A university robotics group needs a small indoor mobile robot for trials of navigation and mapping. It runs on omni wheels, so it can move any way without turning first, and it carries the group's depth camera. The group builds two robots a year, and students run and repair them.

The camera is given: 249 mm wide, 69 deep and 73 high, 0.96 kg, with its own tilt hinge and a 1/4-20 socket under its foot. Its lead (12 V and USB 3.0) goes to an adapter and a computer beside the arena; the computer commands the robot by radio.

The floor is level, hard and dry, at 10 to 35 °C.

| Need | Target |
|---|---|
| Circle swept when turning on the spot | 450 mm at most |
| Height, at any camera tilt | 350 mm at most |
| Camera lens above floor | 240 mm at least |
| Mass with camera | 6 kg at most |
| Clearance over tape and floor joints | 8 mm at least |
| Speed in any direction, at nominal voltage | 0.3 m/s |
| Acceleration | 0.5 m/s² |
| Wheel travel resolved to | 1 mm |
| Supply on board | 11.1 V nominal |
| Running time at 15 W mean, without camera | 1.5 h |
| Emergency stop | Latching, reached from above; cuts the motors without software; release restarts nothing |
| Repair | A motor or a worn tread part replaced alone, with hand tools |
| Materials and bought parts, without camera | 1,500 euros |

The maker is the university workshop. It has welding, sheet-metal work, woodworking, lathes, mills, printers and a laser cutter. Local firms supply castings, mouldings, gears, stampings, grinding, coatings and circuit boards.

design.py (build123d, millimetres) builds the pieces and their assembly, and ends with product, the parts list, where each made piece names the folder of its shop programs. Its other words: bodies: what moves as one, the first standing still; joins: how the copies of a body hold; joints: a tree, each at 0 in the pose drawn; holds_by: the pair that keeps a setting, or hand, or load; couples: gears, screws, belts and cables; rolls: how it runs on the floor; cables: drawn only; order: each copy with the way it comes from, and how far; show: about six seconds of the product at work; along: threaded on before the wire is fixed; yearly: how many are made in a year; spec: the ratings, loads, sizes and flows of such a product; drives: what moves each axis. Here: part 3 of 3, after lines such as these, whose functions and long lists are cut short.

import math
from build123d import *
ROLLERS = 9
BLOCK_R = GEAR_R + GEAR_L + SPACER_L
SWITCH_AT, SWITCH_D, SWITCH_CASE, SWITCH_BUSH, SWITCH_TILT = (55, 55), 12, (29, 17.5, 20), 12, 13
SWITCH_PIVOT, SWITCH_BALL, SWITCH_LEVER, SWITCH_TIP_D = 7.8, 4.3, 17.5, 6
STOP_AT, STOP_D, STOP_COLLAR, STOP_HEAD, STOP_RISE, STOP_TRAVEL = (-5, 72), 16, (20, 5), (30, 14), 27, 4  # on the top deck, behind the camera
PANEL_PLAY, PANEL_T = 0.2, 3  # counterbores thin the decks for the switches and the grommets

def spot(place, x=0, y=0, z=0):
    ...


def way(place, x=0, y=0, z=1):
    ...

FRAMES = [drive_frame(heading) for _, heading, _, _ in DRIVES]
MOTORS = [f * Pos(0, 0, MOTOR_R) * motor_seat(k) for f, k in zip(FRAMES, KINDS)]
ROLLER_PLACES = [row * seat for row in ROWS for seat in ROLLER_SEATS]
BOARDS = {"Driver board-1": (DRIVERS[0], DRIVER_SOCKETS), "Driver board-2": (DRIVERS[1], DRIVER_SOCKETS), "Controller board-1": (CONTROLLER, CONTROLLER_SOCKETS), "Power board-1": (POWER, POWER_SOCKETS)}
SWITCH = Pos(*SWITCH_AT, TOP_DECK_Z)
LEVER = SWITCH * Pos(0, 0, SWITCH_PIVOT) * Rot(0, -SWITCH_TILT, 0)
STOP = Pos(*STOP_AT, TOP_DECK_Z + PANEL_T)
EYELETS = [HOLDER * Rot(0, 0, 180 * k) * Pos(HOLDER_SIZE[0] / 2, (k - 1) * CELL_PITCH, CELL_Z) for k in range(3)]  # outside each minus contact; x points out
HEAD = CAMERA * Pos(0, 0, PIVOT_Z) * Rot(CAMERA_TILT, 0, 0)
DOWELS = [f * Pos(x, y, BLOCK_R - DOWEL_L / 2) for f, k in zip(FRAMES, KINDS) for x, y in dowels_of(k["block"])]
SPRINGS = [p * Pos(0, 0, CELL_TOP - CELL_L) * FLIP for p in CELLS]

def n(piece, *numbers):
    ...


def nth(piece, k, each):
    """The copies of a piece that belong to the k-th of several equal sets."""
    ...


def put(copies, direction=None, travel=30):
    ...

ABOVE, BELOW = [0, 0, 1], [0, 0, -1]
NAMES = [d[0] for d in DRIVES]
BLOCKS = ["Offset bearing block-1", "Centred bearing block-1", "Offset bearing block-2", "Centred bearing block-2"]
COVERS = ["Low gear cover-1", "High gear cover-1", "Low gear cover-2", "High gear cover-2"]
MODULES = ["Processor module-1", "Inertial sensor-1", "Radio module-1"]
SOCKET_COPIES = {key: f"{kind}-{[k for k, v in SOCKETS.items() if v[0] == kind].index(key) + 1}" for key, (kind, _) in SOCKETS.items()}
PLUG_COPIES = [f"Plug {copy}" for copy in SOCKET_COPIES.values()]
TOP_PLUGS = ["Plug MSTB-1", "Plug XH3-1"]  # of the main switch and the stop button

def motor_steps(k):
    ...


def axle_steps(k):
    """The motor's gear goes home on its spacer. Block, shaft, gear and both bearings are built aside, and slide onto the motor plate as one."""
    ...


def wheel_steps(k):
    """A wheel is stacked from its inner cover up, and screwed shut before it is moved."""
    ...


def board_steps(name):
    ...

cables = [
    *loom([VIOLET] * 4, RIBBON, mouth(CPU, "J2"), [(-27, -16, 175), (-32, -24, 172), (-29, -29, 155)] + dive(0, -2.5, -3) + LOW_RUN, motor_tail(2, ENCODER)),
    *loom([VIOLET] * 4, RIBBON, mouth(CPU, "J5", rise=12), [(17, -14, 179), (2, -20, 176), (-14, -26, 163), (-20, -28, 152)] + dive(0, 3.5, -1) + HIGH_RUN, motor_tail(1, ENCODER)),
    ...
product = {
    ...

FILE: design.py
    "joins": [
        *[[f"Block dowel-{i + 1}", BLOCKS[i // 2], "press"] for i in range(len(DOWELS))],
        *[[f"Roller-{i + 1}", f"Roller bush-{i + 1}", "overmould"] for i in range(len(ROLLER_PLACES))],
        *[[f"Socket {copy}", owner, "solder"] for (owner, _), copy in SOCKET_COPIES.items()],
        *[[f"Plug {copy}", f"Socket {copy}", "press"] for copy in SOCKET_COPIES.values()],  # the plugs hold by their contacts, ribs and latches
        *[[copy, "Battery holder-1", "rests"] for copy in nth("Cell", 0, 3)],  # the holder's springs grip them up to 20 g
        *[[copy, "Electronics deck-1", "snap"] for copy in n("Large grommet", 1, 2)],
        *[[module, "Controller board-1", "solder"] for module in MODULES],  # the header is soldered, and the module plugs into it
        *[[f"Spring bypass-{k}", f"Spring contact-{k}", "solder"] for k in (1, 2, 3)],
        *[[f"Cell fuse-{k}", eyelet, "solder"] for k in (1, 2) for eyelet in (f"Spring contact-{k}", f"Plus contact-{k + 1}")],
        ["Lead fuse-1", "Spring contact-3", "solder"],
        ["Thermistor pad-1", "Battery holder-1", "clamp"],  # its slit is narrower than the rib
        ["Cell thermistor-1", "Thermistor pad-1", "glue"],
        ["Protection board-1", "Electronics deck-1", "glue"],  # foam tape
    ],
    "joints": [
        *[{"name": f"{name} wheel", "type": "hinge", "on": "frame", "moves": f"{name} wheel", "at": spot(f, z=BLOCK_R), "axis": way(f)} for name, f in zip(NAMES, FRAMES)],
        *[{"name": f"{name} motor", "type": "hinge", "on": "frame", "moves": f"{name} motor shaft", "at": spot(m), "axis": way(m)} for name, m in zip(NAMES, MOTORS)],
        *[{"name": f"roller {i + 1}", "type": "hinge", "on": f"{NAMES[i // (2 * ROLLERS)]} wheel", "moves": f"roller {i + 1}", "at": spot(p), "axis": way(p)} for i, p in enumerate(ROLLER_PLACES)],
        {"name": "camera tilt", "type": "hinge", "on": "frame", "moves": "camera head", "at": spot(HEAD), "axis": way(HEAD, -1, 0, 0), "range": [-2, 26], "holds_by": ["Camera head-1", "Camera foot-1"]},
        {"name": "main switch", "type": "hinge", "on": "frame", "moves": "switch lever", "at": spot(SWITCH, z=SWITCH_PIVOT), "axis": [0, 1, 0], "range": [0, 2 * SWITCH_TILT], "holds_by": ["Main switch lever-1", "Main switch-1"]},
        {"name": "stop", "type": "slide", "on": "frame", "moves": "stop button", "at": spot(STOP, z=STOP_RISE), "axis": BELOW, "range": [0, STOP_TRAVEL], "holds_by": ["Stop button-1", "Stop switch-1"]},
    ],
    "couples": [{"follows": f"{name} motor", "drive": f"{name} wheel", "ratio": -1, "between": n("Spur gear", k + 5, k + 1)} for k, name in enumerate(NAMES)],
    "drives": [{"joint": f"{name} wheel", "by": n("Gear motor", k + 1) + n("Motor shaft", k + 1), "rated": 0.6, "peak": 1.3, "speed": 460} for k, name in enumerate(NAMES)],
    "rolls": {"along": [-1, -1, 0], "wheels": [[f"{name} wheel", *nth("Roller", k, 2 * ROLLERS)] for k, name in enumerate(NAMES)]},
    "cables": cables,
    "order": [
        put(["Base plate-1"]),
        *[step for k in (0, 2, 1, 3) for step in motor_steps(k)],
        put(nth("Foot screw", 0, 8), ABOVE), put(nth("Nut M3", 0, 8), BELOW, 10),
        *[step for k in range(4) for step in axle_steps(k)],
        *[put([cover], ABOVE, 80) for cover in COVERS],
        put(nth("Block screw", 0, 8), ABOVE), put(nth("Nut M4", 0, 8), BELOW, 10),
        *[step for k in range(4) for step in wheel_steps(k)],
        {"group": "decks", "steps": [
            put(["Electronics deck-1"]), put(n("Large grommet", 1, 2), ABOVE),  # folded to go in
            put(nth("Board spacer", 0, 12) + ["Controller tray-1", "Protection board-1"], ABOVE),
            *[step for name in BOARDS for step in board_steps(name)],
            {"group": "holder", "steps": [
                put(["Battery holder-1"] + nth("Plus contact", 0, 3) + nth("Spring contact", 0, 3)),
                *[put([f"Spring bypass-{k + 1}"], way(p, z=-1), 12) for k, p in enumerate(SPRINGS)],
                *[put([copy], way(p, 1, 0, 0), 10) for copy, p in zip(n("Cell fuse", 1, 2) + ["Lead fuse-1"], EYELETS)],
                put(["Thermistor pad-1"], ABOVE), put(["Cell thermistor-1"], ABOVE)]},
            put(["@holder"], ABOVE), put(nth("Board screw", 0, 12) + nth("Tray screw", 0, 4) + nth("Holder screw", 0, 2), ABOVE),
            put(n("Nut M3", *range(9, 25)) + n("Holder nut", 1, 2), BELOW),
            put(nth("Lower post", 0, 4), BELOW), put(n("Post screw, nylon patch", 5, 6), ABOVE), put(n("Upper post", 1, 2, 4), ABOVE), put(["Nut M3-26"], BELOW),
            put([copy for copy in PLUG_COPIES if copy not in TOP_PLUGS], ABOVE),
            # The camera covers one post's screw, so that post goes onto the top deck first, and every screw has a straight way.
            {"group": "top", "steps": [
                put(["Top deck-1"]),
                {"put": ["Main switch-1", "Main switch lever-1"], "path": [[0, 0, -SWITCH_BUSH], way(LEVER, z=-25)]},
                {"put": ["Main switch nut-1"], "path": [[0, 0, SWITCH_BUSH - PANEL_T], way(LEVER, z=25)]},
                put(["Stop switch-1", "Stop button-1"], ABOVE, 40), put(["Stop switch nut-1"], BELOW), put(["Stop contacts-1"], BELOW),
                put(["Upper post-3"], BELOW), put(["Post screw, nylon patch-9"], ABOVE),
                put(["Camera foot-1", "Camera head-1", "Camera window-1", "Camera lens-1", "Camera power lamp-1"], ABOVE),
                put(["Tripod washer-1"], BELOW, 10), put(["Tripod screw-1"], BELOW, 16),
                put(["Lead ferrite-1", "P-clip-1"], ABOVE),  # the ferrite comes moulded on the camera's lead
                put(["P-clip screw-1"], ABOVE), put(["Nut M4-9"], BELOW, 10)]},
            put(["@top"], ABOVE, 100), put(["Nut M3-25"], BELOW), put(n("Post screw, nylon patch", 7, 8, 10), ABOVE), put(TOP_PLUGS, ABOVE, 12)]},
        put(["@decks"], ABOVE, 120), put(nth("Post screw, nylon patch", 0, 4), BELOW, 15),
        *[{"put": [f"Cell-{k}"], "path": [[0, 0, 3], [0, side, 1], [0, 0, 20]]} for k, side in ((1, 1), (3, -1))], put(["Cell-2"], ABOVE, 24),  # the outer cells roll in under the lips
    ],
    "show": [
        {"move": {"roll": 300}, "seconds": 2},
        {"move": {"camera tilt": 18}, "seconds": 1},
        {"move": {"roll": -150, "camera tilt": 0}, "seconds": 2.2},
        {"move": {"roll": 0}, "seconds": 1},
    ],
    "spec": {"grams": 4700, "volts": 11.1, "watts": 15, "run_hours": 1.5, "mates": [["Camera foot-1", "1/4-20"]]},
}
